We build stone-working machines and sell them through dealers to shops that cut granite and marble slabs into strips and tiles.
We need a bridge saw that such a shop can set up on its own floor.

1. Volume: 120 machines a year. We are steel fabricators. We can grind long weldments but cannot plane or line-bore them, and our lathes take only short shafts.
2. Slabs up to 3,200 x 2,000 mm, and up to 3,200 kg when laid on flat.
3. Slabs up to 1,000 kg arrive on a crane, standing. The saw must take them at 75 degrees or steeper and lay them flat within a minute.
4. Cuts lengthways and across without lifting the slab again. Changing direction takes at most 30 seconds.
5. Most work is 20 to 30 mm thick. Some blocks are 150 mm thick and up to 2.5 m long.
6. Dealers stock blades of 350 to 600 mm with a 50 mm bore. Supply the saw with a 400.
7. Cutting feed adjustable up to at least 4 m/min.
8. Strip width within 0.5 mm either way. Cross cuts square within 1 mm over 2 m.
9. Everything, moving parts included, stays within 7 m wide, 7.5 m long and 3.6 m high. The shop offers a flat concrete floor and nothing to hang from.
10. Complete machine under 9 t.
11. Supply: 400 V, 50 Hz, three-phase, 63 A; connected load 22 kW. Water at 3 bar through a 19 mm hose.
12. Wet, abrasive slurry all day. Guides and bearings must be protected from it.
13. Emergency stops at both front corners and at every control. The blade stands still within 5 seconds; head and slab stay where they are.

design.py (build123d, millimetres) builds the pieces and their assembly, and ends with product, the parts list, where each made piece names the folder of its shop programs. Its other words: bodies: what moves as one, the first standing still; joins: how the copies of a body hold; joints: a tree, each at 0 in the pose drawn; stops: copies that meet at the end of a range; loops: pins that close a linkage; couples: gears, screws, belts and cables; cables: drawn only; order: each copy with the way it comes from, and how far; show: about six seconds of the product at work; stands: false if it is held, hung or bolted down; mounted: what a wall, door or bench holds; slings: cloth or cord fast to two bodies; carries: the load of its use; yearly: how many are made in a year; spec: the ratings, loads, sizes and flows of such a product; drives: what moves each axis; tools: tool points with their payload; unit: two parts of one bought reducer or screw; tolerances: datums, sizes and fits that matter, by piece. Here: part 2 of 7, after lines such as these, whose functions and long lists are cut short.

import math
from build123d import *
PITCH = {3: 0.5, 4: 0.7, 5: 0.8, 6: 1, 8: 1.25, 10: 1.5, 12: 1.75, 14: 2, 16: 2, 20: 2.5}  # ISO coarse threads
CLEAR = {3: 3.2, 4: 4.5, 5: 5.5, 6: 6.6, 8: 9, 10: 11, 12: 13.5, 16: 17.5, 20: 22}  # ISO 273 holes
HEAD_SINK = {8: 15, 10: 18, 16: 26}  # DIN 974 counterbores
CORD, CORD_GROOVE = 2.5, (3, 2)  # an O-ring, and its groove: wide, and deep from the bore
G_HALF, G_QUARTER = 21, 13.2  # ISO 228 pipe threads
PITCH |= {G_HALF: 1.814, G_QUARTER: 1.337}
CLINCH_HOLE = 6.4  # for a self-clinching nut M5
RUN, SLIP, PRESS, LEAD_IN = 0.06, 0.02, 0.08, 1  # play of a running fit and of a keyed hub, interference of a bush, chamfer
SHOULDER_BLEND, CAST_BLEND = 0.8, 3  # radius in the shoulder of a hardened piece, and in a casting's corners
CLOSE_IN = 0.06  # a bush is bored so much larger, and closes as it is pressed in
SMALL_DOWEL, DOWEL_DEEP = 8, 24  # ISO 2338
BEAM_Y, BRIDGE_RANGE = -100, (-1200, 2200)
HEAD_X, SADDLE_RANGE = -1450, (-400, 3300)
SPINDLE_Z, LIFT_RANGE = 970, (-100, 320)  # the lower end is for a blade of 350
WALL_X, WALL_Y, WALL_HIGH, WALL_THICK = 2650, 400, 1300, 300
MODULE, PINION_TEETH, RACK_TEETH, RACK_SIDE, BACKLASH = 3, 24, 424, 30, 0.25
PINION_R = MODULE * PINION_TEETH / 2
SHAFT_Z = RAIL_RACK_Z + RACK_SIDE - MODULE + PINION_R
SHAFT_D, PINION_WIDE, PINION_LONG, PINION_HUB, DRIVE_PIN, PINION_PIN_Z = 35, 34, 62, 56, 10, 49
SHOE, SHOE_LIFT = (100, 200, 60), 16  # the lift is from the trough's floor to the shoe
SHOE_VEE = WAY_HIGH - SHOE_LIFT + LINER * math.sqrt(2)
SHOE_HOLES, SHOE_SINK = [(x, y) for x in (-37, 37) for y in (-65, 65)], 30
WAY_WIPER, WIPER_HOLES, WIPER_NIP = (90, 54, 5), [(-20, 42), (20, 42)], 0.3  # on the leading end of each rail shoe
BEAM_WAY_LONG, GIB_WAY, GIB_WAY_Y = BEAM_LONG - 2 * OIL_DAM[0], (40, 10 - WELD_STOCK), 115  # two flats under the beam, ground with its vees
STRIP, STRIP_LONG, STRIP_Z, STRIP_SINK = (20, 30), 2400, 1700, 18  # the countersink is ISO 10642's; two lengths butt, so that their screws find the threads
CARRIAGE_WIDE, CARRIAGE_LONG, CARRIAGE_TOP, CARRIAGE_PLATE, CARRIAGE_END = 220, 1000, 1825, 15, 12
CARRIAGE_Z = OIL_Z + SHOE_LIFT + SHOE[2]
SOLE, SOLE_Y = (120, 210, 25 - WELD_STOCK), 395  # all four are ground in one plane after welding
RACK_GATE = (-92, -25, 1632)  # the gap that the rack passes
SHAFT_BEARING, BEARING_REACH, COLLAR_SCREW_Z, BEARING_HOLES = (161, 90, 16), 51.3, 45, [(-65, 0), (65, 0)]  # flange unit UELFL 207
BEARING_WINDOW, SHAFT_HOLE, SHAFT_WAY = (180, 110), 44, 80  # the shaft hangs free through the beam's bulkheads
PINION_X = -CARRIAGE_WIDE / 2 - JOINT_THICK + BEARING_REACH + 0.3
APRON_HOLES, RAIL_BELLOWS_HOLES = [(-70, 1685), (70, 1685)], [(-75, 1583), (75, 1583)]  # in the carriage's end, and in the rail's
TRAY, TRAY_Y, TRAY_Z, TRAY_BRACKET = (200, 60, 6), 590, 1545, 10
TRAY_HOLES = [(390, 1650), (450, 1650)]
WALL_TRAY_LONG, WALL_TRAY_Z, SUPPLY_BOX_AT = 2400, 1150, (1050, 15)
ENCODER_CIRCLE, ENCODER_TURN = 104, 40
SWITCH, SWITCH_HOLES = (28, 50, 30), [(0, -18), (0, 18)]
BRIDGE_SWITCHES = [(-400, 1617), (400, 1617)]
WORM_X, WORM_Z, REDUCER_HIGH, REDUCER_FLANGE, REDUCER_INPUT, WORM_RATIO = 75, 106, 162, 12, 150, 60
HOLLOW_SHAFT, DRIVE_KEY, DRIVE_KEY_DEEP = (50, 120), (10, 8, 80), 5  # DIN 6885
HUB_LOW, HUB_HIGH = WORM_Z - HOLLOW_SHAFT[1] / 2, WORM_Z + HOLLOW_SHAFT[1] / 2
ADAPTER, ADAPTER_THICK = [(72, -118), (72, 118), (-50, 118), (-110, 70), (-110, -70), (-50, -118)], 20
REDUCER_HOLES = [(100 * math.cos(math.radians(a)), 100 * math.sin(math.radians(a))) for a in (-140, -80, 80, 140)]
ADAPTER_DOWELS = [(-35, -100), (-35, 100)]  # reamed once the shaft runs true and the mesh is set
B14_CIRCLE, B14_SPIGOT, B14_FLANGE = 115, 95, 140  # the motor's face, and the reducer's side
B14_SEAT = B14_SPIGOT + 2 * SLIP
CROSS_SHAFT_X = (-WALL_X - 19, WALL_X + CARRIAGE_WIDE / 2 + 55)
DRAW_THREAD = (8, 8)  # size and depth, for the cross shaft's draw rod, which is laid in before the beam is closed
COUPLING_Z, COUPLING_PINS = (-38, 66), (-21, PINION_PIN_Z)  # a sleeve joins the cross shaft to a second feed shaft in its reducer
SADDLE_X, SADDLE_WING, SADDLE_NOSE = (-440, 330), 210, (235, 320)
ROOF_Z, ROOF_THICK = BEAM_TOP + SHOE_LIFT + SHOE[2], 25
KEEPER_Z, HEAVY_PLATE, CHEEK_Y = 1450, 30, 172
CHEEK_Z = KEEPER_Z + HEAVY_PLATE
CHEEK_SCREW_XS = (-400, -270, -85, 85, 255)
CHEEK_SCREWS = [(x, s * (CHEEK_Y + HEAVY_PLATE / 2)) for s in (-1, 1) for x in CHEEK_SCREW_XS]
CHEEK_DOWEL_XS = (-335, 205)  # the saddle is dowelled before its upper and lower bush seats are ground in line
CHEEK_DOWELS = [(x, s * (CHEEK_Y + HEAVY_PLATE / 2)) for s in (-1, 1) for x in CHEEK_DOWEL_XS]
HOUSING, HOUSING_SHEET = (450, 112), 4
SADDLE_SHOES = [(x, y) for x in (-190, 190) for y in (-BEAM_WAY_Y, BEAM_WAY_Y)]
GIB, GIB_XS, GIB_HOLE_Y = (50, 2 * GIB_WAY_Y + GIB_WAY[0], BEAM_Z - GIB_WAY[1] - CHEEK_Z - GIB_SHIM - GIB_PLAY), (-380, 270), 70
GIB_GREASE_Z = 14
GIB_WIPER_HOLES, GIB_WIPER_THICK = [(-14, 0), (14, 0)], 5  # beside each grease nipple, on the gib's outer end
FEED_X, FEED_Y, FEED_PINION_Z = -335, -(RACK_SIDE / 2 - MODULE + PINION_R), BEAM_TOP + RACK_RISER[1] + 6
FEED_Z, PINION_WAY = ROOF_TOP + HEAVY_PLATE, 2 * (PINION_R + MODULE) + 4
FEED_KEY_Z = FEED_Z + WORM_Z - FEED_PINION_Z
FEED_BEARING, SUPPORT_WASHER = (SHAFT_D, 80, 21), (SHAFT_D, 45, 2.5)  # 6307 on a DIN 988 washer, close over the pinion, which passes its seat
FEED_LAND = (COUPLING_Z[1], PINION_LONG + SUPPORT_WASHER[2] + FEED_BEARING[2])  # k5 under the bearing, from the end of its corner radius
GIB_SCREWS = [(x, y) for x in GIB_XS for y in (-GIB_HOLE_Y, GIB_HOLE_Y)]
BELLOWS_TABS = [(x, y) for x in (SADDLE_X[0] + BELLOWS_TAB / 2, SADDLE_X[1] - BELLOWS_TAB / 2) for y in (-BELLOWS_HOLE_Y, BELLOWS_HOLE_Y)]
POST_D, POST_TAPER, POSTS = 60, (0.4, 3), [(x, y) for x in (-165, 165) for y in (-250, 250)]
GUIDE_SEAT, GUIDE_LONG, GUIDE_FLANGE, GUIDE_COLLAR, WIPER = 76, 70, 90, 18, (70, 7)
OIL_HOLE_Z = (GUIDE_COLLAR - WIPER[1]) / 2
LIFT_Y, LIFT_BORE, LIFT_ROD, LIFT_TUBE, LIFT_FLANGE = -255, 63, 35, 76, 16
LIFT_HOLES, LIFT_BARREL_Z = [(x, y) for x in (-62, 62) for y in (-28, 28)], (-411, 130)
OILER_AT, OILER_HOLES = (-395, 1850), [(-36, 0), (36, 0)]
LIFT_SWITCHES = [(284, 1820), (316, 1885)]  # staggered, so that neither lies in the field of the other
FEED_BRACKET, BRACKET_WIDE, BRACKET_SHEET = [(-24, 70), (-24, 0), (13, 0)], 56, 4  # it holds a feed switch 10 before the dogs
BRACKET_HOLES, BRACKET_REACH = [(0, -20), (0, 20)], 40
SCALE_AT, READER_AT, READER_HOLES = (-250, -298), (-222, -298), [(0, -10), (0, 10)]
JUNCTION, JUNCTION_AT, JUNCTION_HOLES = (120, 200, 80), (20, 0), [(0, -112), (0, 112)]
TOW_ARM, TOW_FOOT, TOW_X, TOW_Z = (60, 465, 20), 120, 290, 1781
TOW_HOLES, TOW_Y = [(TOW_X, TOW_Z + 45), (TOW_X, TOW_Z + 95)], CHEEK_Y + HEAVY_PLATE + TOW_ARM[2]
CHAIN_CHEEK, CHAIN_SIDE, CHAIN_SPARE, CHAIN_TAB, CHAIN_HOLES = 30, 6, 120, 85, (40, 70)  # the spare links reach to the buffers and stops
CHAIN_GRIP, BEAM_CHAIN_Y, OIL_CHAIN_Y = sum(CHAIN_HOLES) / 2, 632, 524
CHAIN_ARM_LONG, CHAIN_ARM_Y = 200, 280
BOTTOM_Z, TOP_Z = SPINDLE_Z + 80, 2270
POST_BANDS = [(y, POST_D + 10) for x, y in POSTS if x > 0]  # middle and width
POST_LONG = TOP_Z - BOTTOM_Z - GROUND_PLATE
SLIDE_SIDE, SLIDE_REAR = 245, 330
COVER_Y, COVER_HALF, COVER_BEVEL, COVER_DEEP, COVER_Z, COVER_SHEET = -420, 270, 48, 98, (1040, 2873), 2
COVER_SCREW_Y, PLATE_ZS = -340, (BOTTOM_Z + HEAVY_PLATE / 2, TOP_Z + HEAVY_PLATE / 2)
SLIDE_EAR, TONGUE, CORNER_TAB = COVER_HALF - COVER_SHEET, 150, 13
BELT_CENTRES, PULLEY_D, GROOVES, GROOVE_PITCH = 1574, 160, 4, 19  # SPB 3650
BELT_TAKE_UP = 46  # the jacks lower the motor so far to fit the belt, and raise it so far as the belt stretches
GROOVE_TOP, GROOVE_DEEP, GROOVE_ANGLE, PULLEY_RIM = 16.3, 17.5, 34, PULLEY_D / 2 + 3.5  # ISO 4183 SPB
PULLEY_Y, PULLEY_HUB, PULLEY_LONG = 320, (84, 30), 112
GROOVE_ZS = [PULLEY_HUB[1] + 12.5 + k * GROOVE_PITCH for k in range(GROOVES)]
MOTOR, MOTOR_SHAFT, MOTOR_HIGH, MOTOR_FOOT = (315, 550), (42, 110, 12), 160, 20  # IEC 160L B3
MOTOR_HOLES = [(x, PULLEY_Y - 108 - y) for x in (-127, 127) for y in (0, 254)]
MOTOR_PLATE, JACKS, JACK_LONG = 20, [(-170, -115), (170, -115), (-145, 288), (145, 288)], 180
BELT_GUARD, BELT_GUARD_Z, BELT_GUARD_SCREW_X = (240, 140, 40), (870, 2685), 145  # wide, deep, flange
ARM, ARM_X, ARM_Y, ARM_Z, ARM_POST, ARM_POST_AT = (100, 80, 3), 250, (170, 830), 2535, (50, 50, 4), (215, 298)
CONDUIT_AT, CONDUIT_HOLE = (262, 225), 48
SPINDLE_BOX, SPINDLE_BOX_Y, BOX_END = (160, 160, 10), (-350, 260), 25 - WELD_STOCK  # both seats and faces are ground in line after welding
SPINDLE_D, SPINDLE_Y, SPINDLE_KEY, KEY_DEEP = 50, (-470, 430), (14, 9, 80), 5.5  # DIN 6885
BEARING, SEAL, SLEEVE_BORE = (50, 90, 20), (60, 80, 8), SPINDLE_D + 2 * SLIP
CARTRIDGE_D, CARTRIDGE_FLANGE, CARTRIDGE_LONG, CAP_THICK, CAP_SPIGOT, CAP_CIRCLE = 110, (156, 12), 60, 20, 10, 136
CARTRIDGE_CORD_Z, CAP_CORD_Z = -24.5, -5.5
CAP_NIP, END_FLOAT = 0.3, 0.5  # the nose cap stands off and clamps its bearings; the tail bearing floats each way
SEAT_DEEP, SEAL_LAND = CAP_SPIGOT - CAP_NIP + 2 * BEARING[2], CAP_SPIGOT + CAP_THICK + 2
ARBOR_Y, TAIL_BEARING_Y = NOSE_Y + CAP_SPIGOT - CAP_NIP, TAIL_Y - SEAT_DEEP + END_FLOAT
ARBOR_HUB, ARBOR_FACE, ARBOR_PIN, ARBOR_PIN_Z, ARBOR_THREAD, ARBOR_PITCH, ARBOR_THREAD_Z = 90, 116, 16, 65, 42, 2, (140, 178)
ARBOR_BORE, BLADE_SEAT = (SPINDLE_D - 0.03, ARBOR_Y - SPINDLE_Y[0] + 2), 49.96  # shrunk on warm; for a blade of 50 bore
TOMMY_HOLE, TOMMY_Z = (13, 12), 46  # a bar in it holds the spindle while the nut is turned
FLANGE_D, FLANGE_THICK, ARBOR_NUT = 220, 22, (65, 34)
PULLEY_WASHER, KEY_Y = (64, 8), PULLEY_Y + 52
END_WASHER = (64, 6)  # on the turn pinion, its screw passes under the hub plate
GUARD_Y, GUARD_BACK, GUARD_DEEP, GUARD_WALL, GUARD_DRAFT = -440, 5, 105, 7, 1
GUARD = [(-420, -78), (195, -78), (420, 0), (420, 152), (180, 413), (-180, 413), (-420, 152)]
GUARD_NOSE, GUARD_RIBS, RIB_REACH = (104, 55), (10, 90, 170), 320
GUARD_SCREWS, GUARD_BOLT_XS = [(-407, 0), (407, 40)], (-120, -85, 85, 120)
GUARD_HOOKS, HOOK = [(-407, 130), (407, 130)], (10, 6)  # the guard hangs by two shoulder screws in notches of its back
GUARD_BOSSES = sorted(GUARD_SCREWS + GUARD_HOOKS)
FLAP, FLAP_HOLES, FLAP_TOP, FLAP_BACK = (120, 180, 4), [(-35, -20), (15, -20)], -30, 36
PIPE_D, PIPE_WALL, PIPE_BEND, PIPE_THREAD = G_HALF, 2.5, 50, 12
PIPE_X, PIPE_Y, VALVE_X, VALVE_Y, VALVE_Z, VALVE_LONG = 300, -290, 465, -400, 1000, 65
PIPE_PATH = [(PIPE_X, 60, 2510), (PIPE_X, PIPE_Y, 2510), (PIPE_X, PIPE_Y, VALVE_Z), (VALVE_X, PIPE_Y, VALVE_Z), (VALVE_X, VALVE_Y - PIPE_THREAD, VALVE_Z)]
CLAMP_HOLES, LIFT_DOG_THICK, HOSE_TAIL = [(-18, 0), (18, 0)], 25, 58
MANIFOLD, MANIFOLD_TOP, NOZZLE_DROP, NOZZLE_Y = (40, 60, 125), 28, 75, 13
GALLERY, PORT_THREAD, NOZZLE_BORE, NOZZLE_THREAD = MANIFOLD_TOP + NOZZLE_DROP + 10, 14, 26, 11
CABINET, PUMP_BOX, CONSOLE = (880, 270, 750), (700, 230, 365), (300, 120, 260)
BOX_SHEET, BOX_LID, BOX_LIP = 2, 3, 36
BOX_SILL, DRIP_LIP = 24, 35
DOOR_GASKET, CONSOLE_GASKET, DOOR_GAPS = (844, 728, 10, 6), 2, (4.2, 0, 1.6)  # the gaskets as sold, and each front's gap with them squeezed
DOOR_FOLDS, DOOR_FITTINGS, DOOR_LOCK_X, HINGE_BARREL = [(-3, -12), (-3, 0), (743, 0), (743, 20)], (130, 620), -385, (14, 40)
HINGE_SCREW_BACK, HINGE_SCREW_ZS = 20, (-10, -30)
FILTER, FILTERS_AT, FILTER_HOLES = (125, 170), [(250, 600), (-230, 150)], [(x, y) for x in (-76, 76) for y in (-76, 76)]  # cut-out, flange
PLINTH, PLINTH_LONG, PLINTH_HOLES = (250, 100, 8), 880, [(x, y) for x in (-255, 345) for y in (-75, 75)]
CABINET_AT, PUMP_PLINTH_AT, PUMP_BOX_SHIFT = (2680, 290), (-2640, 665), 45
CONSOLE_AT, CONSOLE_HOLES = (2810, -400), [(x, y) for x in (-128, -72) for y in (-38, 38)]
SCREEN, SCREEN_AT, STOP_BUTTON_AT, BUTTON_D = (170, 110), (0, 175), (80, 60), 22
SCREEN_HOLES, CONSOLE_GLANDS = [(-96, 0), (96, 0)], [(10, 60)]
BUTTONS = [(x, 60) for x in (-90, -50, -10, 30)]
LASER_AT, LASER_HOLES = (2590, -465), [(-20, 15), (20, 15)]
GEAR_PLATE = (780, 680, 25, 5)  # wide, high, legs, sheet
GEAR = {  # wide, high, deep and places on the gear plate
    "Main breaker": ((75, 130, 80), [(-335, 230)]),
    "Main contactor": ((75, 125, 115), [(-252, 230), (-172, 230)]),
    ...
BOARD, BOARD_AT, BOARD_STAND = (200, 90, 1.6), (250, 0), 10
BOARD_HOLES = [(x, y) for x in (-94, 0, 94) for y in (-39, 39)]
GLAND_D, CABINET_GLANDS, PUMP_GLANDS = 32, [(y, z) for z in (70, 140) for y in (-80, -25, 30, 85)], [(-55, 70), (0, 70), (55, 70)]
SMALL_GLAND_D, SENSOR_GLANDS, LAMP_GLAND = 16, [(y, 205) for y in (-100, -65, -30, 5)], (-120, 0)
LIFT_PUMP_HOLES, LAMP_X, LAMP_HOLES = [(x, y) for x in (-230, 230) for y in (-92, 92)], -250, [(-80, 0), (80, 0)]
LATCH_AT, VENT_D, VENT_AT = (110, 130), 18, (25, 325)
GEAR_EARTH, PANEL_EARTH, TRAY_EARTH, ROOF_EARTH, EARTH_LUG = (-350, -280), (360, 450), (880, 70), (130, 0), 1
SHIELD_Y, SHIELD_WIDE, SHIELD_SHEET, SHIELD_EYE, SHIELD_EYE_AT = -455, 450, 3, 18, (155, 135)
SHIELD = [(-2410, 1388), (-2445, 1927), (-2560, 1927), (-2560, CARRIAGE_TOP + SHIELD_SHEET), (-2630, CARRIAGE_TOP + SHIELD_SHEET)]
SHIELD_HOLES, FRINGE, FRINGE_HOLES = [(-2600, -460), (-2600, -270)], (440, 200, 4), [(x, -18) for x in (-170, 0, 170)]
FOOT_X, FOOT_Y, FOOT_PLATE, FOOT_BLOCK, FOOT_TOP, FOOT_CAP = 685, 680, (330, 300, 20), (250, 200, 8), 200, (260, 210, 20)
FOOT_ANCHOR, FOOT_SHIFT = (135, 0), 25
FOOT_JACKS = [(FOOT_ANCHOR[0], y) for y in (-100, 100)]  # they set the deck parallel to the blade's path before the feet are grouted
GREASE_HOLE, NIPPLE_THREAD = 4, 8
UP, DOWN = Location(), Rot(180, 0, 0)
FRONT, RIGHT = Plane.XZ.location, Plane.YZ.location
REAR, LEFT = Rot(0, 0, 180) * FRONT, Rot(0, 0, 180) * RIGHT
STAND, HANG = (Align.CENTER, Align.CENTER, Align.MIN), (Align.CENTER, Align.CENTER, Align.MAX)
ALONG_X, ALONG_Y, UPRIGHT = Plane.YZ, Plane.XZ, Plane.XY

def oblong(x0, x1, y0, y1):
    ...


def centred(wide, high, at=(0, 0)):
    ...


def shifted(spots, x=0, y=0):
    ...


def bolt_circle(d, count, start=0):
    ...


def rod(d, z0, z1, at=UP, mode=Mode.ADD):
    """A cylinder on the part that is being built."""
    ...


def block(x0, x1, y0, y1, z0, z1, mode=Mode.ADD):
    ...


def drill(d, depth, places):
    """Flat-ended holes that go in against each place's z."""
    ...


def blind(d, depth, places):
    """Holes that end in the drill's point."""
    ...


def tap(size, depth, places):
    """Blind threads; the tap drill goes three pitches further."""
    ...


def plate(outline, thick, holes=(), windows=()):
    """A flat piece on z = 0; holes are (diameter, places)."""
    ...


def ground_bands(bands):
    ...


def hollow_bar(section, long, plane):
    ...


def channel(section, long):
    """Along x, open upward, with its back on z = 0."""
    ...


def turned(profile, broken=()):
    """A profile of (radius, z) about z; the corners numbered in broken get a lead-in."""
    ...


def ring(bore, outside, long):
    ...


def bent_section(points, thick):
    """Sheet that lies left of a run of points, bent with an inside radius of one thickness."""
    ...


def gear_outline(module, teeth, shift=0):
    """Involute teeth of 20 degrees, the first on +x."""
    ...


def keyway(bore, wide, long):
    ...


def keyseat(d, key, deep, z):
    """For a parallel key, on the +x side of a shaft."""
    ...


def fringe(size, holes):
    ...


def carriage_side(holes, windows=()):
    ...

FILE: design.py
def make_encoder_side():
    limits = [(y + along, z - SHAFT_Z) for y, z in BRIDGE_SWITCHES for _, along in SWITCH_HOLES]
    return carriage_side([(SHAFT_HOLE, [(0, 0)]), (14, BEARING_HOLES), (5, bolt_circle(ENCODER_CIRCLE, 2, ENCODER_TURN) + limits)])


def make_right_top():
    holes = [(8, shifted(CONSOLE_HOLES, CONSOLE_AT[0] - WALL_X, CONSOLE_AT[1])), (6, shifted(LASER_HOLES, LASER_AT[0] - WALL_X, LASER_AT[1]))]
    return plate(centred(CARRIAGE_WIDE, CARRIAGE_LONG), CARRIAGE_PLATE, holes)


def make_left_top():
    return plate(centred(CARRIAGE_WIDE, CARRIAGE_LONG), CARRIAGE_PLATE, [(8, shifted(SHIELD_HOLES, WALL_X))])


def carriage_wall(wide, top, holes=()):
    gate = oblong(RACK_GATE[0] if holes else -wide, RACK_GATE[1], 0, RACK_GATE[2] - CARRIAGE_Z)
    return plate(oblong(-wide / 2, wide / 2, 0, top - CARRIAGE_Z), CARRIAGE_END, holes, [gate])


def make_carriage_end():
    return carriage_wall(CARRIAGE_WIDE, CARRIAGE_TOP, [(6, shifted(APRON_HOLES, y=-CARRIAGE_Z))])


def make_carriage_bulkhead():
    return carriage_wall(CARRIAGE_WIDE - 2 * CARRIAGE_PLATE, CARRIAGE_TOP - CARRIAGE_PLATE)


def make_carriage_sole():
    return plate(centred(*SOLE[:2]), SOLE[2], [(10, SHOE_HOLES)])


def make_way_shoe():
    with BuildPart() as shoe:
        Box(*SHOE, align=STAND)
        with BuildSketch(ALONG_Y):
            Polygon((-SHOE_VEE, 0), (SHOE_VEE, 0), (0, SHOE_VEE), align=None)
        extrude(amount=SHOE[1] / 2, both=True, mode=Mode.SUBTRACT)
        places = [Pos(*at) * DOWN for at in SHOE_HOLES]
        drill(CLEAR[10], SHOE[2], places)
        drill(HEAD_SINK[10], SHOE_SINK, places)
        tap(5, 13, [Pos(x, -SHOE[1] / 2, z) * FRONT for x, z in WIPER_HOLES])
    return shoe.part


def drive_shaft(long, pins):
    with BuildPart() as shaft:
        rod(SHAFT_D - RUN, 0, long)
        drill(DRIVE_PIN, SHAFT_D, [Pos(0, -SHAFT_D / 2, z) * FRONT for z in pins])
    return shaft.part


def make_cross_shaft():
    """A draw rod with a tapered nose screws into its leading end, and leads it through the beam's bulkheads."""
    start, end = CROSS_SHAFT_X
    pinion = WALL_X + PINION_X + PINION_PIN_Z
    coupling = WALL_X + CARRIAGE_WIDE / 2 + WORM_Z - FEED_KEY_Z + COUPLING_PINS[0]
    with BuildPart() as shaft:
        add(drive_shaft(end - start, [-coupling - start, -pinion - start, pinion - start]))
        tap(*DRAW_THREAD, [DOWN])
    return shaft.part


def feed_land():
    """The seat of the feed bearing, with a short taper at each end."""
    (low, high), body, land = FEED_LAND, (SHAFT_D - RUN) / 2, FEED_BEARING[0] / 2
    return [(body, low), (land, low + LEAD_IN), (land, high), (body, high + LEAD_IN)]


def make_feed_shaft():
    long = FEED_Z + HUB_HIGH - 1 - FEED_PINION_Z
    with BuildPart() as shaft:
        add(drive_shaft(long, [PINION_PIN_Z]))
        add(turned(feed_land()))
        add(keyseat(SHAFT_D, DRIVE_KEY, DRIVE_KEY_DEEP, FEED_KEY_Z), mode=Mode.SUBTRACT)
        tap(12, 26, [(0, 0, long)])
    return shaft.part


def coupling_blank():
    return turned(oblong(SHAFT_D / 2, PINION_HUB / 2, *COUPLING_Z), (1, 2))


def make_shaft_coupling():
    with BuildPart() as sleeve:
        add(coupling_blank())
        drill(DRIVE_PIN, PINION_HUB, [Pos(0, -PINION_HUB / 2, z) * FRONT for z in COUPLING_PINS])
    return sleeve.part


def make_feed_spacer():
    return ring(SHAFT_D + 1, HOLLOW_SHAFT[0] - 2, FEED_Z + HUB_LOW - FEED_PINION_Z - FEED_LAND[1])


def pinion_blank():
    """The tips are chamfered on the hub's side, where they pass the rack's carrier."""
    tip = PINION_R + MODULE
    rim = [(tip, 0), (tip, PINION_WIDE - MODULE), (PINION_R, PINION_WIDE)]
    return turned([(SHAFT_D / 2, 0), *rim, (PINION_HUB / 2, PINION_WIDE), (PINION_HUB / 2, PINION_LONG), (SHAFT_D / 2, PINION_LONG)], (0, 5, 6))


def make_pinion():
    with BuildPart() as pinion:
        add(pinion_blank())
        fillet(pinion.edges().sort_by_distance((0, PINION_HUB / 2, PINION_WIDE))[0], SHOULDER_BLEND)
        extrude(gear_outline(MODULE, PINION_TEETH), PINION_LONG, dir=(0, 0, 1), mode=Mode.INTERSECT)
        drill(DRIVE_PIN, PINION_HUB, [Pos(0, -PINION_HUB / 2, PINION_PIN_Z) * FRONT])
    return pinion.part


def chain_runs(chain):
    """The straight lengths of a drag chain: the towed one, and the one that lies in the tray."""
    return [travel / 2 + CHAIN_SPARE for travel in chain[3]]


def anchor_holes(x, y):
    """For a drag chain's end."""
    return [(x + along - CHAIN_GRIP, y) for along in CHAIN_HOLES]


def make_beam_tray():
    middle = HEAD_X + TOW_X + sum(SADDLE_RANGE) / 2
    with BuildPart() as tray:
        add(channel(TRAY, 2 * (WALL_X - CARRIAGE_WIDE / 2 - TRAY_BRACKET)))
        drill(6, TRAY[2], [(*at, TRAY[2]) for y in (BEAM_CHAIN_Y, OIL_CHAIN_Y) for at in anchor_holes(middle, y - TRAY_Y)])
    return tray.part


def make_chain_arm():
    wide, _, thick = TOW_ARM
    return plate(oblong(-wide / 2, wide / 2, -CHAIN_ARM_LONG, 0), thick, [(6, anchor_holes(0, (CARRIAGE_WIDE - WALL_THICK - TRAY[0]) / 2))])


def make_wall_tray():
    with BuildPart() as tray:
        add(channel(TRAY, WALL_TRAY_LONG))
        drill(6, TRAY[2], [(SUPPLY_BOX_AT[0] + along, SUPPLY_BOX_AT[1], TRAY[2]) for _, along in JUNCTION_HOLES])
        drill(6, TRAY[2], [(*at, TRAY[2]) for at in anchor_holes(BEAM_Y + CHAIN_ARM_Y + sum(BRIDGE_RANGE) / 2, 0)])
        drill(5, TRAY[2], [(*TRAY_EARTH, TRAY[2])])
    return tray.part


def make_tray_bracket():
    outline = [(-230, 70), (-115, -10), (115, -10), (115, 70), (-100, 135), (-230, 135)]
    return plate(outline, TRAY_BRACKET, [(CLEAR[10], shifted(TRAY_HOLES, -TRAY_Y, -TRAY_Z))])


def shield_face():
    """On the shield's leaning face, where the fringe hangs."""
    (x0, z0), (x1, z1) = SHIELD[:2]
    return Rot(0, math.degrees(math.atan2(x1 - x0, z1 - z0)), 0) * RIGHT * Pos(0, 36)


def make_splash_shield():
    x0, z0 = SHIELD[0]
    with BuildPart() as shield:
        with BuildSketch(ALONG_Y):
            add(bent_section(shifted(SHIELD, -x0, -z0), SHIELD_SHEET))
        extrude(amount=SHIELD_WIDE / 2, both=True)
        drill(CLEAR[8], SHIELD_SHEET, [(x - x0, y - SHIELD_Y, SHIELD[-1][1] - z0) for x, y in SHIELD_HOLES])
        drill(CLINCH_HOLE, 2 * SHIELD_SHEET, [shield_face() * Pos(x, y, 1) for x, y in FRINGE_HOLES])
        drill(SHIELD_EYE, 2 * SHIELD_SHEET, [shield_face() * Pos(*SHIELD_EYE_AT, 1)])
    return shield.part


def make_shield_wing():
    low, high, back = SHIELD[:3]
    return plate(shifted([low, high, (back[0] + 25, back[1]), (back[0] + 25, 1720), (low[0] - 12, low[1])], -low[0], -low[1]), SHIELD_SHEET)


def make_shield_fringe():
    return fringe(FRINGE, FRINGE_HOLES)


# ======== Enclosures: the floor's middle is the origin, and the open side looks toward -y


def door_holes(size):
    wide, _, high = size
    return [(s * (wide / 2 - BOX_LIP + 12), z) for s in (-1, 1) for z in (30, high - 30)]


def enclosure_shell(size, *glands, screwed=True):
    wide, deep, high = size
    x, y = wide / 2, deep / 2
    with BuildPart() as shell:
        with BuildSketch(Plane.XY.offset(BOX_LID)):
            add(bent_section([(x - BOX_LIP, -y), (x, -y), (x, y), (-x, y), (-x, -y), (BOX_LIP - x, -y)], BOX_SHEET))
        extrude(amount=high - 2 * BOX_LID)
        if screwed:
            drill(CLINCH_HOLE, BOX_SHEET, [Pos(u, -y, z) * FRONT for u, z in door_holes(size)])
        for d, spots in zip((GLAND_D, SMALL_GLAND_D), glands):
            drill(d + 0.5, BOX_SHEET, [Pos(x, v, z) * RIGHT for v, z in spots])
    return shell.part


def enclosure_lid(size, holes=()):
    return plate(centred(*size[:2]), BOX_LID, holes)


def enclosure_sill(size):
    """Above and below the opening, it completes the rim that the gasket lies on."""
    return plate(centred(size[0] - 2 * BOX_LIP, BOX_SILL), BOX_SHEET)


def make_plinth():
    with BuildPart() as plinth:
        add(hollow_bar(PLINTH, PLINTH_LONG - 2 * BOX_LID, ALONG_X))
        drill(8, PLINTH[2], [(x, y, PLINTH[1] / 2) for x, y in PLINTH_HOLES])
        drill(6, PLINTH[2], [(x + PUMP_BOX_SHIFT, y, PLINTH[1] / 2) for x, y in LIFT_PUMP_HOLES])
    return plinth.part


def make_plinth_cap():
    return plate(centred(*PLINTH[:2]), BOX_LID)


def hinge_holes():
    return [Pos(CABINET[0] / 2, HINGE_SCREW_BACK - CABINET[1] / 2, hinge + z) * RIGHT for hinge in DOOR_FITTINGS for z in HINGE_SCREW_ZS]


def make_cabinet_shell():
    with BuildPart() as shell:
        add(enclosure_shell(CABINET, CABINET_GLANDS, SENSOR_GLANDS, screwed=False))
        drill(CLINCH_HOLE, BOX_SHEET, hinge_holes())
    return shell.part


def make_cabinet_floor():
    return enclosure_lid(CABINET, [(CLEAR[8], PLINTH_HOLES)])


def make_cabinet_roof():
    return plate(centred(CABINET[0], CABINET[1] + DRIP_LIP, (0, -DRIP_LIP / 2)), BOX_LID)


def make_cabinet_sill():
    return enclosure_sill(CABINET)


def make_cabinet_panel():
    """The cabinet's door, stiffened by a fold above and below."""
    with BuildPart() as door:
        with BuildSketch(ALONG_X):
            add(bent_section(DOOR_FOLDS, BOX_SHEET))
        extrude(amount=CABINET[0] / 2 - BOX_SHEET, both=True)
        with Locations(*FILTERS_AT):
            Box(FILTER[0], FILTER[0], BOX_SHEET, align=STAND, mode=Mode.SUBTRACT)
        drill(BUTTON_D + 0.3, BOX_SHEET, [(DOOR_LOCK_X, y, BOX_SHEET) for y in DOOR_FITTINGS])
        drill(CLINCH_HOLE, BOX_SHEET, [(*PANEL_EARTH, BOX_SHEET)] + [(*hole, BOX_SHEET) for at in FILTERS_AT for hole in shifted(FILTER_HOLES, *at)])
    return door.part


def gear_holes(name):
    (wide, high, _), _ = GEAR[name]
    return [(-wide / 2 + 12, -high / 2 - 10), (wide / 2 - 12, high / 2 + 10)]


def make_gear_plate():
    wide, high, legs, sheet = GEAR_PLATE
    with BuildPart() as back:
        with BuildSketch(ALONG_Y):
            add(bent_section([(wide / 2, -legs), (wide / 2, 0), (-wide / 2, 0), (-wide / 2, -legs)], sheet))
        extrude(amount=high / 2, both=True)
        drill(5, sheet, [hole for name, (_, spots) in GEAR.items() for at in spots for hole in shifted(gear_holes(name), *at)])
        drill(5, sheet, [GEAR_EARTH])
        drill(3, sheet, shifted(BOARD_HOLES, *BOARD_AT))
    return back.part


def make_relay_board():
    return plate(centred(*BOARD[:2]), BOARD[2], [(CLEAR[3], BOARD_HOLES)])


def vent_seat():
    return Pos(-PUMP_BOX[0] / 2, *VENT_AT) * LEFT


def make_pump_box_shell():
    with BuildPart() as shell:
        add(enclosure_shell(PUMP_BOX, PUMP_GLANDS))
        drill(VENT_D, BOX_SHEET, [vent_seat()])
    return shell.part


def make_pump_box_floor():
    return enclosure_lid(PUMP_BOX, [(CLEAR[8], shifted(PLINTH_HOLES, -PUMP_BOX_SHIFT)), (CLEAR[6], LIFT_PUMP_HOLES)])


def make_pump_box_roof():
    return enclosure_lid(PUMP_BOX, [(CLINCH_HOLE, shifted(LAMP_HOLES, LAMP_X)), (SMALL_GLAND_D + 0.5, [LAMP_GLAND])])


def make_pump_box_front_panel():
    return plate(oblong(-PUMP_BOX[0] / 2, -2, 0, PUMP_BOX[2]), BOX_SHEET, [(CLEAR[5], door_holes(PUMP_BOX)[:2])])


def make_pump_box_rear_panel():
    return plate(oblong(2, PUMP_BOX[0] / 2, 0, PUMP_BOX[2]), BOX_SHEET, [(CLEAR[5], door_holes(PUMP_BOX)[2:]), (CLINCH_HOLE, [LATCH_AT])])


def make_console_shell():
    return enclosure_shell(CONSOLE, CONSOLE_GLANDS)


def make_console_floor():
    return enclosure_lid(CONSOLE, [(CLEAR[8], CONSOLE_HOLES)])


def make_console_roof():
    return enclosure_lid(CONSOLE)


def make_console_sill():
    return enclosure_sill(CONSOLE)


def make_console_gasket():
    wide, _, high = CONSOLE
    opening = centred(wide - 2 * BOX_LIP, high - 2 * (BOX_LID + BOX_SILL), (0, high / 2))
    return plate(centred(wide - 8, high - 8, (0, high / 2)), CONSOLE_GASKET, [(CLEAR[5], door_holes(CONSOLE))], [opening])


def make_console_panel():
    holes = [(CLEAR[5], door_holes(CONSOLE)), (BUTTON_D + 0.3, [*BUTTONS, STOP_BUTTON_AT]), (CLINCH_HOLE, shifted(SCREEN_HOLES, *SCREEN_AT))]
    return plate(centred(CONSOLE[0], CONSOLE[2], (0, CONSOLE[2] / 2)), BOX_SHEET, holes, [centred(SCREEN[0] + 1, SCREEN[1] + 1, SCREEN_AT)])


# ======== Saddle


def saddle_outline():
    (left, right), (x, y) = SADDLE_X, SADDLE_NOSE
    front = [(left, -SADDLE_WING), (-x, -SADDLE_WING), (-x, -y), (x, -y), (x, -SADDLE_WING), (right, -SADDLE_WING)]
    return front + [(u, -v) for u, v in front[::-1]]


def make_saddle_roof():
    holes = [
        (GUIDE_SEAT, POSTS),
        (LIFT_TUBE + 1, [(0, LIFT_Y)]),
        (PINION_WAY, [(FEED_X, FEED_Y)]),
        (CLEAR[12], CHEEK_SCREWS),
        (SMALL_DOWEL, CHEEK_DOWELS),
        (10, [(x + v, y + u) for x, y in SADDLE_SHOES for u, v in SHOE_HOLES] + shifted(LIFT_HOLES, y=LIFT_Y)),
        (6, BELLOWS_TABS + shifted(JUNCTION_HOLES, *JUNCTION_AT)),
        (5, [*shifted(READER_HOLES, *READER_AT), ROOF_EARTH]),
    ]
    return plate(saddle_outline(), ROOF_THICK, holes)


def make_keeper_plate():
    holes = [(GUIDE_SEAT, POSTS), (CLEAR[12], CHEEK_SCREWS + GIB_SCREWS), (SMALL_DOWEL, CHEEK_DOWELS)]
    return plate(saddle_outline(), HEAVY_PLATE, holes, [oblong(GIB_XS[0] + 60, GIB_XS[1] - 60, -130, 130)])


def cheek(face_holes, size):
    """Its face toward the front is z = HEAVY_PLATE."""
    high = ROOF_Z - CHEEK_Z
    with BuildPart() as side:
        add(plate(oblong(*SADDLE_X, 0, high), HEAVY_PLATE, [(size, shifted(face_holes, y=-CHEEK_Z))], [oblong(-170, 170, 90, high - 90)]))
        edges = [Pos(0, y, HEAVY_PLATE / 2) * Rot(turn, 0, 0) for y, turn in ((0, 90), (high, -90))]
        tap(12, 28, [edge * Pos(x, 0) for edge in edges for x in CHEEK_SCREW_XS])
        blind(SMALL_DOWEL, DOWEL_DEEP, [edge * Pos(x, 0) for edge in edges for x in CHEEK_DOWEL_XS])
    return side.part


def make_front_cheek():
    with BuildPart() as side:
        add(cheek(shifted(OILER_HOLES, *OILER_AT) + [hole for at in LIFT_SWITCHES for hole in shifted(SWITCH_HOLES, *at)], 5))
        tap(5, 14, [Pos(x, STRIP_Z - CHEEK_Z + y, HEAVY_PLATE / 2) * Rot(0, turn, 0) for x, turn in zip(SADDLE_X, (-90, 90)) for _, y in BRACKET_HOLES])
    return side.part


def make_rear_cheek():
    return cheek(TOW_HOLES, 10)


def make_cheek_pad():
    return plate([(0, 0), (190, 0), (190, 265), (110, 265), (0, 215)], 20)


def feed_switch_seat():
    """On the bracket's free leg, looking at the beam."""
    return Pos(FEED_BRACKET[0][0] + BRACKET_SHEET, 0, BRACKET_REACH) * RIGHT


def make_switch_bracket():
    with BuildPart() as bracket:
        with BuildSketch(ALONG_Y):
            add(bent_section(FEED_BRACKET, BRACKET_SHEET))
        extrude(amount=BRACKET_WIDE / 2, both=True)
        drill(CLEAR[5], BRACKET_SHEET, [(*at, BRACKET_SHEET) for at in BRACKET_HOLES])
        drill(5, BRACKET_SHEET, [feed_switch_seat() * Pos(*at) for at in SWITCH_HOLES])
    return bracket.part


def make_post_housing():
    half, deep = HOUSING[0] / 2, HOUSING[1]
    with BuildPart() as housing:
        with BuildSketch():
            add(bent_section([(-half, 0), (-half, -deep), (half, -deep), (half, 0)], HOUSING_SHEET))
        extrude(amount=ROOF_Z - CHEEK_Z - 2)
    return housing.part


def gib_ports():
    """One under each gib way, on the side that looks away from the saddle's middle."""
    return [Pos(GIB[0] / 2, y, GIB_GREASE_Z) * RIGHT for y in (-GIB_WAY_Y, GIB_WAY_Y)]


def make_gib():
    wide, _, high = GIB
    with BuildPart() as gib:
        Box(*GIB, align=STAND)
        drill(12, high, [(0, y, high) for y in (-GIB_HOLE_Y, GIB_HOLE_Y)])
        drill(6, NIPPLE_THREAD, gib_ports())
        tap(5, 13, [port * Pos(*at) for port in gib_ports() for at in GIB_WIPER_HOLES])
        blind(6 - PITCH[6], wide / 2 + GREASE_HOLE, gib_ports())
        drill(GREASE_HOLE, high - GIB_GREASE_Z, [(0, y, high) for y in (-GIB_WAY_Y, GIB_WAY_Y)])
    return gib.part


def make_reducer_seat():
    """The feed bearing floats in its bore, H7; the reducer holds the shaft endwise."""
    with BuildPart() as seat:
        add(plate(ADAPTER, HEAVY_PLATE, [(FEED_BEARING[1], [(0, 0)]), (10, REDUCER_HOLES), (SMALL_DOWEL, ADAPTER_DOWELS)]))
        chamfer(seat.edges().filter_by(GeomType.CIRCLE).sort_by_distance((0, 0, HEAVY_PLATE))[0], LEAD_IN)
    return seat.part


def make_adapter_flange():
    return plate(ADAPTER, ADAPTER_THICK, [(60, [(0, 0)]), (CLEAR[10], REDUCER_HOLES), (SMALL_DOWEL, ADAPTER_DOWELS), (HEAD_SINK[8], bolt_circle(B14_CIRCLE, 4, 45))])


def make_adapter_neck():
    with BuildPart() as neck:
        add(ring(B14_SEAT, B14_FLANGE, HEAVY_PLATE))
        drill(CLEAR[8], HEAVY_PLATE, [(x, y, HEAVY_PLATE) for x, y in bolt_circle(B14_CIRCLE, 4, 45)])
    return neck.part


def make_guide_bush():
    bore, fit, wiper = (POST_D + CLOSE_IN) / 2, (GUIDE_SEAT + PRESS) / 2, GUIDE_COLLAR - WIPER[1]
    outside = [(fit, -GUIDE_LONG), (fit, 0), (GUIDE_FLANGE / 2, 0), (GUIDE_FLANGE / 2, GUIDE_COLLAR)]
    with BuildPart() as bush:
        add(turned([(bore, -GUIDE_LONG), *outside, (WIPER[0] / 2, GUIDE_COLLAR), (WIPER[0] / 2, wiper), (bore, wiper)], (0, 1, 4, 7)))
        drill(6, GUIDE_FLANGE / 2, [oil_hole()])
    return bush.part


def oil_hole():
    return Pos(0, -GUIDE_FLANGE / 2, OIL_HOLE_Z) * FRONT


def make_tow_foot():
    wide, _, thick = TOW_ARM
    return plate(oblong(-wide / 2, wide / 2, -10, TOW_FOOT), thick, [(CLEAR[10], shifted(TOW_HOLES, -TOW_X, -TOW_Z))])


def make_tow_arm():
    wide, long, thick = TOW_ARM
    return plate(oblong(-wide / 2, wide / 2, 0, long), thick, [(6, anchor_holes(0, y - TOW_Y)) for y in (BEAM_CHAIN_Y, OIL_CHAIN_Y)])


# ======== Slide


def post_profile():
    """A short taper at each end leads it through wipers and bushes."""
    radius, (less, long) = (POST_D - RUN) / 2, POST_TAPER
    return [(radius - less, 0), (radius, long), (radius, POST_LONG - long), (radius - less, POST_LONG)]


def make_guide_post():
    """Its bushes locate it; the bolts at its ends have room, and are tightened last."""
    with BuildPart() as post:
        add(turned([(0, 0), *post_profile(), (0, POST_LONG)]))
        tap(20, 36, [DOWN, Pos(0, 0, POST_LONG)])
    return post.part


def slide_plate(nose, holes):
    """What the top and bottom plates share: post holes, and threads in the edges for covers and pipe."""
    right = [*nose, (SLIDE_EAR, -362), (SLIDE_EAR, -240), (SLIDE_SIDE, -210), (SLIDE_SIDE, SLIDE_REAR)]
    middle = HEAVY_PLATE / 2
    with BuildPart() as piece:
        add(plate(right + [(-x, y) for x, y in right[::-1]], HEAVY_PLATE, [(CLEAR[20], POSTS), *holes]))
        tap(8, 18, [Pos(SLIDE_EAR, COVER_SCREW_Y, middle) * RIGHT, Pos(-SLIDE_EAR, COVER_SCREW_Y, middle) * LEFT])
        tap(8, 18, [Pos(x, SLIDE_REAR, middle) * REAR for x in (-BELT_GUARD_SCREW_X, 0, BELT_GUARD_SCREW_X)])
        tap(6, 20, [Pos(SLIDE_EAR, PIPE_Y + y, middle) * RIGHT for y, _ in CLAMP_HOLES])
    return piece.part


def make_top_plate():
    return slide_plate([(220, -410)], [(CLEAR[20], [(0, LIFT_Y)]), (20, JACKS), (CLEAR[8], [SCALE_AT]), (240, [(0, 60)])])


def make_bottom_plate():
    with BuildPart() as piece:
        add(slide_plate([(TONGUE, GUARD_Y), (TONGUE, -410), (220, -410)], []))
        ground_bands(POST_BANDS)
        tap(10, 24, [Pos(x, GUARD_Y, HEAVY_PLATE / 2) * FRONT for x in GUARD_BOLT_XS])
    return piece.part

def make_motor_plate():
    return plate([(-204, -150), (204, -150), (176, 320), (-176, 320)], MOTOR_PLATE, [(CLEAR[20], JACKS), (CLEAR[12], MOTOR_HOLES)])


def make_front_cover():
    """Its face lies on y = 0 and its lower edge on z = 0."""
    face, high = COVER_HALF - COVER_BEVEL, COVER_Z[1] - COVER_Z[0]
    setback = 2 * COVER_SHEET * math.tan(math.pi / 8)
    side = [(face, 0), (COVER_HALF, COVER_BEVEL), (COVER_HALF, COVER_DEEP)]
    with BuildPart() as cover:
        with BuildSketch():
            add(bent_section([(-x, y) for x, y in side[::-1]] + side, COVER_SHEET))
        extrude(amount=high - COVER_BEVEL - setback)
        with BuildSketch(ALONG_X):
            add(bent_section([(COVER_DEEP, high), (COVER_BEVEL, high), (0, high - COVER_BEVEL), (0, high - 2 * COVER_BEVEL)], COVER_SHEET))
        extrude(amount=face - setback, both=True)
        block(-TONGUE - 3, TONGUE + 3, 0, COVER_SHEET, 0, BOTTOM_Z + HEAVY_PLATE + 3 - COVER_Z[0], Mode.SUBTRACT)
        drill(CLEAR[8], COVER_SHEET, [Pos(x, COVER_SCREW_Y - COVER_Y, z - COVER_Z[0]) * way for x, way in ((COVER_HALF, RIGHT), (-COVER_HALF, LEFT)) for z in PLATE_ZS])
    return cover.part


def make_cover_corner():
    """Closes a top corner of the cover: a strip on z = 0, a three-cornered facet, and two tabs that lap inside."""
    drop = COVER_BEVEL / math.sqrt(2)
    half, flat = drop - COVER_SHEET * math.sqrt(2), drop - 3 * COVER_SHEET
    slope, reach = math.degrees(math.atan2(drop, COVER_BEVEL)), math.hypot(drop, COVER_BEVEL)
    with BuildPart() as corner:
        with BuildSketch(ALONG_Y.offset(-4)):
            add(bent_section([(half + CORNER_TAB, -CORNER_TAB), (half, 0), (-half, 0), (-half - CORNER_TAB, -CORNER_TAB)], COVER_SHEET))
        extrude(amount=COVER_BEVEL + 4 - COVER_DEEP)
        with BuildSketch(ALONG_X):
            add(bent_section([(10, 0), (0, 0), (-COVER_BEVEL, -drop)], COVER_SHEET))
        extrude(amount=flat, both=True)
        with BuildSketch(Plane.XY.rotated((slope, 0, 0))):
            for s in (-1, 1):
                Polygon((s * flat, -8), (0, 3 - reach), (0, -reach - 1), (s * drop, -reach - 1), align=None)
        extrude(amount=2 * COVER_SHEET, both=True, mode=Mode.SUBTRACT)
    return corner.part


def make_belt_guard():
    wide, deep, flange = BELT_GUARD
    half = wide / 2
    with BuildPart() as guard:
        with BuildSketch():
            add(bent_section([(-half - flange, 0), (-half, 0), (-half, deep), (half, deep), (half, 0), (half + flange, 0)], COVER_SHEET))
        extrude(amount=BELT_GUARD_Z[1] - BELT_GUARD_Z[0])
        drill(CLEAR[8], COVER_SHEET, [Pos(x, 0, z - BELT_GUARD_Z[0]) * FRONT for x in (-BELT_GUARD_SCREW_X, BELT_GUARD_SCREW_X) for z in PLATE_ZS])
    return guard.part


def make_belt_guard_back():
    """Shuts the guard toward the head; the spindle's axis is the origin."""
    half, hub = BELT_GUARD[0] / 2 + BELT_GUARD[2], PULLEY_HUB[0] + 8
    screws = [(x, z - SPINDLE_Z) for x in (-BELT_GUARD_SCREW_X, 0, BELT_GUARD_SCREW_X) for z in PLATE_ZS]
    with BuildPart() as back:
        add(plate(shifted(oblong(-half, half, *BELT_GUARD_Z), y=-SPINDLE_Z), COVER_SHEET, [(CLEAR[8], screws), (hub, [(0, 0)])]))
        with BuildSketch():
            with Locations((0, BELT_CENTRES)):
                SlotCenterToCenter(2 * BELT_TAKE_UP, hub, rotation=90)
        extrude(amount=COVER_SHEET, mode=Mode.SUBTRACT)
    return back.part


def make_belt_guard_end():
    half = BELT_GUARD[0] / 2 + COVER_SHEET
    return plate(oblong(-half, half, 0, BELT_GUARD[1] + COVER_SHEET), COVER_SHEET)


def make_arm_post():
    return hollow_bar(ARM_POST, ARM_Z - TOP_Z - HEAVY_PLATE, UPRIGHT)


def arm_holes():
    """The conduit comes in from below, and its cable leaves toward the motor."""
    y = CONDUIT_AT[1] - sum(ARM_Y) / 2
    return [Pos(CONDUIT_AT[0] - ARM_X, y, -ARM[1] / 2) * DOWN, Pos(-ARM[0] / 2, y, 5) * LEFT]


def make_cable_arm():
    with BuildPart() as arm:
        add(hollow_bar(ARM, ARM_Y[1] - ARM_Y[0], ALONG_Y))
        drill(CONDUIT_HOLE, ARM[2], arm_holes())
    return arm.part


def make_arm_cap():
    return plate(centred(*ARM[:2]), ARM[2])


def make_water_pipe():
    with BuildPart() as pipe:
        with BuildLine() as path:
            FilletPolyline(*[Vector(p) - Vector(PIPE_PATH[0]) for p in PIPE_PATH], radius=PIPE_BEND)
        with BuildSketch(Plane.XZ):
            Circle(PIPE_D / 2)
            Circle(PIPE_D / 2 - PIPE_WALL, mode=Mode.SUBTRACT)
        sweep(path=path.wire())
    return pipe.part


def make_lift_dog():
    """Its nose stands to one side, so that it passes one of the two switches only."""
    with BuildPart() as dog:
        outline = [(-22, -18), (26, -18), (26, 50), (6, 50), (6, 30), (-22, 30)]
        add(plate(outline, LIFT_DOG_THICK, windows=[oblong(-PIPE_D / 2, PIPE_D / 2 + 0.5, -18, PIPE_D / 2)]))
        drill(8, 26, [Pos(26, 0, LIFT_DOG_THICK / 2) * RIGHT])
    return dog.part


def make_water_manifold():
    """The inlet is on its rear face, at z = 0."""
    wide, deep, high = MANIFOLD
    with BuildPart() as manifold:
        block(-wide / 2, wide / 2, -deep / 2, deep / 2, MANIFOLD_TOP - high, MANIFOLD_TOP)
        drill(G_HALF, PORT_THREAD, [Pos(0, deep / 2, 0) * REAR, Pos(0, 0, MANIFOLD_TOP)])
        blind(19.25, deep / 2, [Pos(0, deep / 2, 0) * REAR])
        blind(19.25, GALLERY, [Pos(0, 0, MANIFOLD_TOP)])
        outlets = [Pos(-wide / 2, y, -NOZZLE_DROP) * LEFT for y in (-NOZZLE_Y, NOZZLE_Y)]
        drill(G_QUARTER, NOZZLE_THREAD, outlets)
        blind(11.85, NOZZLE_BORE, outlets)
    return manifold.part


# ======== Spindle and blade guard


def make_spindle_box():
    return hollow_bar(SPINDLE_BOX, SPINDLE_BOX_Y[1] - SPINDLE_BOX_Y[0], ALONG_Y)


def make_spindle_box_end():
    with BuildPart() as end:
        add(plate(centred(*SPINDLE_BOX[:2]), BOX_END, [(CARTRIDGE_D, [(0, 0)])]))
        chamfer(end.edges().filter_by(GeomType.CIRCLE).sort_by(Axis.Z)[-1], LEAD_IN)
        tap(8, 15, [(x, y, BOX_END) for x, y in bolt_circle(CAP_CIRCLE, 4, 45)])  # blind, to keep the water out
    return end.part


def cord_groove(radius, bore, z):
    """For an O-ring on a spigot, from above."""
    wide, deep = CORD_GROOVE
    return [(radius, z + wide / 2), (bore / 2 - deep, z + wide / 2), (bore / 2 - deep, z - wide / 2), (radius, z - wide / 2)]


def make_bearing_cartridge():
    flange, thick = CARTRIDGE_FLANGE
    body, seat, floor = CARTRIDGE_D / 2 - 0.02, BEARING[1] / 2, -SEAT_DEEP
    outside = [(flange / 2, 0), (flange / 2, -thick), (body, -thick), *cord_groove(body, CARTRIDGE_D, CARTRIDGE_CORD_Z), (body, -CARTRIDGE_LONG)]
    with BuildPart() as cartridge:
        add(turned([(seat, 0), *outside, (seat - 5, -CARTRIDGE_LONG), (seat - 5, floor), (seat, floor)], (0, 1, 8)))
        drill(CLEAR[8], thick, bolt_circle(CAP_CIRCLE, 4, 45))
    return cartridge.part


def make_bearing_cap():
    rim, spigot, seal, lip = CARTRIDGE_FLANGE[0] / 2, BEARING[1] / 2 - 0.03, SEAL[1] / 2, CAP_THICK - 2 * SEAL[2]
    outside = [(rim, CAP_THICK), (rim, 0), (spigot, 0), *cord_groove(spigot, BEARING[1], CAP_CORD_Z), (spigot, -CAP_SPIGOT)]
    with BuildPart() as cap:
        add(turned([(seal, CAP_THICK), *outside, (seal - 2, -CAP_SPIGOT), (seal - 2, lip), (seal, lip)], (0, 1, 8)))
        drill(CLEAR[8], CAP_THICK, [(x, y, CAP_THICK) for x, y in bolt_circle(CAP_CIRCLE, 4, 45)])
    return cap.part


def make_spindle_shaft():
    """A ground bar with a shrunk and pinned arbor, as it is too long for the lathe"""
    with BuildPart() as shaft:
        rod(SPINDLE_D, *SPINDLE_Y)
        add(keyseat(SPINDLE_D, SPINDLE_KEY, KEY_DEEP, KEY_Y), mode=Mode.SUBTRACT)
        drill(ARBOR_PIN, SPINDLE_D, [Pos(0, -SPINDLE_D / 2, ARBOR_Y - ARBOR_PIN_Z) * FRONT])
        tap(16, 28, [(0, 0, SPINDLE_Y[1])])
    return shaft.part


def make_bearing_spacer():
    return ring(SPINDLE_D + 0.2, SEAL[0], TAIL_BEARING_Y - ARBOR_Y - 2 * BEARING[2])


def make_distance_ring():
    return turned(oblong(BEARING[1] / 2 - 5, BEARING[1] / 2 - 0.05, 0, BEARING[2] - CAP_NIP - 2 * END_FLOAT), (1, 2))


def sleeve_body(stock):
    return turned(oblong(SLEEVE_BORE / 2 - stock, SEAL[0] / 2 + stock, 0, PULLEY_Y - TAIL_BEARING_Y - BEARING[2]), (0, 1, 2))


def make_seal_sleeve():
    return sleeve_body(0)


def arbor_body(stock=0):
    """The stock lies on what is ground: bore, seal land, and the blade's seat and face."""
    bore, hub, rim, seat = ARBOR_BORE[0] / 2 - stock, ARBOR_HUB / 2, FLANGE_D / 2, BLADE_SEAT / 2 + stock
    floor, face, land, (start, end), thread = ARBOR_BORE[1], ARBOR_FACE + stock, SEAL[0] / 2 + stock, ARBOR_THREAD_Z, ARBOR_THREAD / 2
    profile = [(0, floor), (bore, floor), (bore, 0), (land, 0), (land, SEAL_LAND), (hub, SEAL_LAND), (hub, ARBOR_FACE - FLANGE_THICK), (rim, ARBOR_FACE - 10), (rim, face)]
    nose = [(seat, face), (seat, start - 4), (thread - 1.5, start - 4), (thread - 1.5, start), (thread, start), (thread, end), (0, end)]
    return turned(profile + nose, (2, 3, 10, 14))


def make_arbor():
    hub = ARBOR_HUB / 2
    with BuildPart() as arbor:
        add(arbor_body())
        fillet(arbor.edges().sort_by_distance((0, SEAL[0] / 2, SEAL_LAND))[0], SHOULDER_BLEND)
        drill(ARBOR_PIN, ARBOR_HUB, [Pos(0, -hub, ARBOR_PIN_Z) * FRONT])
        blind(*TOMMY_HOLE, [Pos(hub, 0, TOMMY_Z) * RIGHT, Pos(-hub, 0, TOMMY_Z) * LEFT])
    return arbor.part


def make_blade_flange():
    bore, rim = SPINDLE_D / 2, FLANGE_D / 2
    return turned([(bore, 1.5), (rim - 25, 1.5), (rim - 23, 0), (rim, 0), (rim, 10), (ARBOR_HUB / 2, FLANGE_THICK), (bore, FLANGE_THICK)], (0,))


def groove(z, deep):
    floor = GROOVE_TOP / 2 - deep * math.tan(math.radians(GROOVE_ANGLE / 2))
    return [(PULLEY_RIM, z - GROOVE_TOP / 2), (PULLEY_RIM - deep, z - floor), (PULLEY_RIM - deep, z + floor), (PULLEY_RIM, z + GROOVE_TOP / 2)]


def pulley(bore, key):
    hub, step = PULLEY_HUB[0] / 2, PULLEY_HUB[1]
    grooves = [corner for z in GROOVE_ZS for corner in groove(z, GROOVE_DEEP)]
    with BuildPart() as wheel:
        add(turned([((bore + SLIP) / 2, 0), (hub, 0), (hub, step), (PULLEY_RIM, step), *grooves, (PULLEY_RIM, PULLEY_LONG), ((bore + SLIP) / 2, PULLEY_LONG)], (0, 1)))
        keyway(bore, key, PULLEY_LONG)
    return wheel.part


def make_motor_pulley():
    return pulley(MOTOR_SHAFT[0], MOTOR_SHAFT[2])


def make_spindle_pulley():
    return pulley(SPINDLE_D, SPINDLE_KEY[0])


def make_end_washer():
    return ring(CLEAR[12], *END_WASHER)


def make_pulley_washer():
    return ring(CLEAR[16], *PULLEY_WASHER)


def make_guard_back():
    holes = [(ARBOR_HUB + 6, [(0, 0)]), (CLEAR[8], GUARD_SCREWS), (CLEAR[10], [(x, PLATE_ZS[0] - SPINDLE_Z) for x in GUARD_BOLT_XS])]
    notches = [oblong(x - CLEAR[10] / 2, x + CLEAR[10] / 2, y - HOOK[0] / 2, y + 60) for x, y in GUARD_HOOKS]
    return plate(GUARD, GUARD_BACK, holes, [oblong(-ARBOR_HUB / 2 - 3, ARBOR_HUB / 2 + 3, GUARD[0][1], 0), *notches])


def nose_hollow():
    """The room for the arbor's nut, open at the guard's lower edge."""
    half = GUARD_NOSE[0] / 2 - GUARD_WALL
    with BuildPart() as hollow:
        with BuildSketch():
            Circle(half)
            Polygon(*oblong(-half, half, GUARD[0][1] - 40, 0), align=None)
        extrude(amount=GUARD_NOSE[1] - GUARD_WALL, taper=4)
        fillet(hollow.edges().group_by(Axis.Z)[-1], 3)
    return hollow.part


def guard_casting():
    """A sand casting, parted at the inside of its face (z = 0): the rim hangs behind, ribs and nose stand in front."""
    rim, (nose, proud), foot, outline = GUARD_DEEP - GUARD_WALL, GUARD_NOSE, GUARD[0][1], Wire.make_polygon(GUARD)
    with BuildPart() as guard:
        with BuildSketch():
            Polygon(*GUARD, align=None)
        extrude(amount=GUARD_WALL, taper=10)
        with BuildSketch():
            add(bent_section([*GUARD[2:], GUARD[0]], GUARD_WALL + 2))
        extrude(amount=-rim, taper=GUARD_DRAFT)
        fillet(guard.edges().filter_by_position(Axis.Z, -0.1, 0.1).filter_by(lambda edge: outline.distance_to(edge @ 0.5) > GUARD_WALL), CAST_BLEND)
        with Locations(*GUARD_BOSSES):
            Cone(10, 12, rim, align=HANG)
        with BuildSketch():
            Circle(nose / 2)
            Polygon(*oblong(-nose / 2, nose / 2, foot + 2, 0), align=None)
        extrude(amount=proud, taper=4)
        fillet(guard.edges().filter_by_position(Axis.Z, GUARD_WALL - 0.1, GUARD_WALL + 0.1).filter_by(lambda edge: outline.distance_to(edge @ 0.5) > 2 * GUARD_WALL), CAST_BLEND)
        for angle in GUARD_RIBS:
            for reach, half, high in ((40, 24, 34), (RIB_REACH, 2, 2)):
                with BuildSketch(Plane.YZ.rotated((0, 0, angle)).offset(reach)):
                    Polygon((-half, GUARD_WALL - 1), (half, GUARD_WALL - 1), (0, GUARD_WALL + high), align=None)
            loft(ruled=True)
        add(nose_hollow(), mode=Mode.SUBTRACT)
    return guard.part


def make_blade_guard():
    with BuildPart() as guard:
        add(guard_casting())
        tap(8, 18, [Pos(x, y, GUARD_WALL - GUARD_DEEP) * DOWN for x, y in GUARD_BOSSES])
        drill(5, 14, [flap_seat() * Pos(x, y, 1) for x, y in FLAP_HOLES])
    return guard.part


def flap_seat():
    """On the guard's left rim, which leans by its draft."""
    return Pos(GUARD[0][0], FLAP_TOP, 0) * Rot(0, -90 - GUARD_DRAFT, 0) * Pos(-FLAP_BACK, 0)


def make_guard_flap():
    return fringe(FLAP, FLAP_HOLES)


# ======== Table


def make_foot_plate():
    return plate(centred(*FOOT_PLATE[:2]), FOOT_PLATE[2], [(CLEAR[20], [FOOT_ANCHOR]), (20, FOOT_JACKS)])
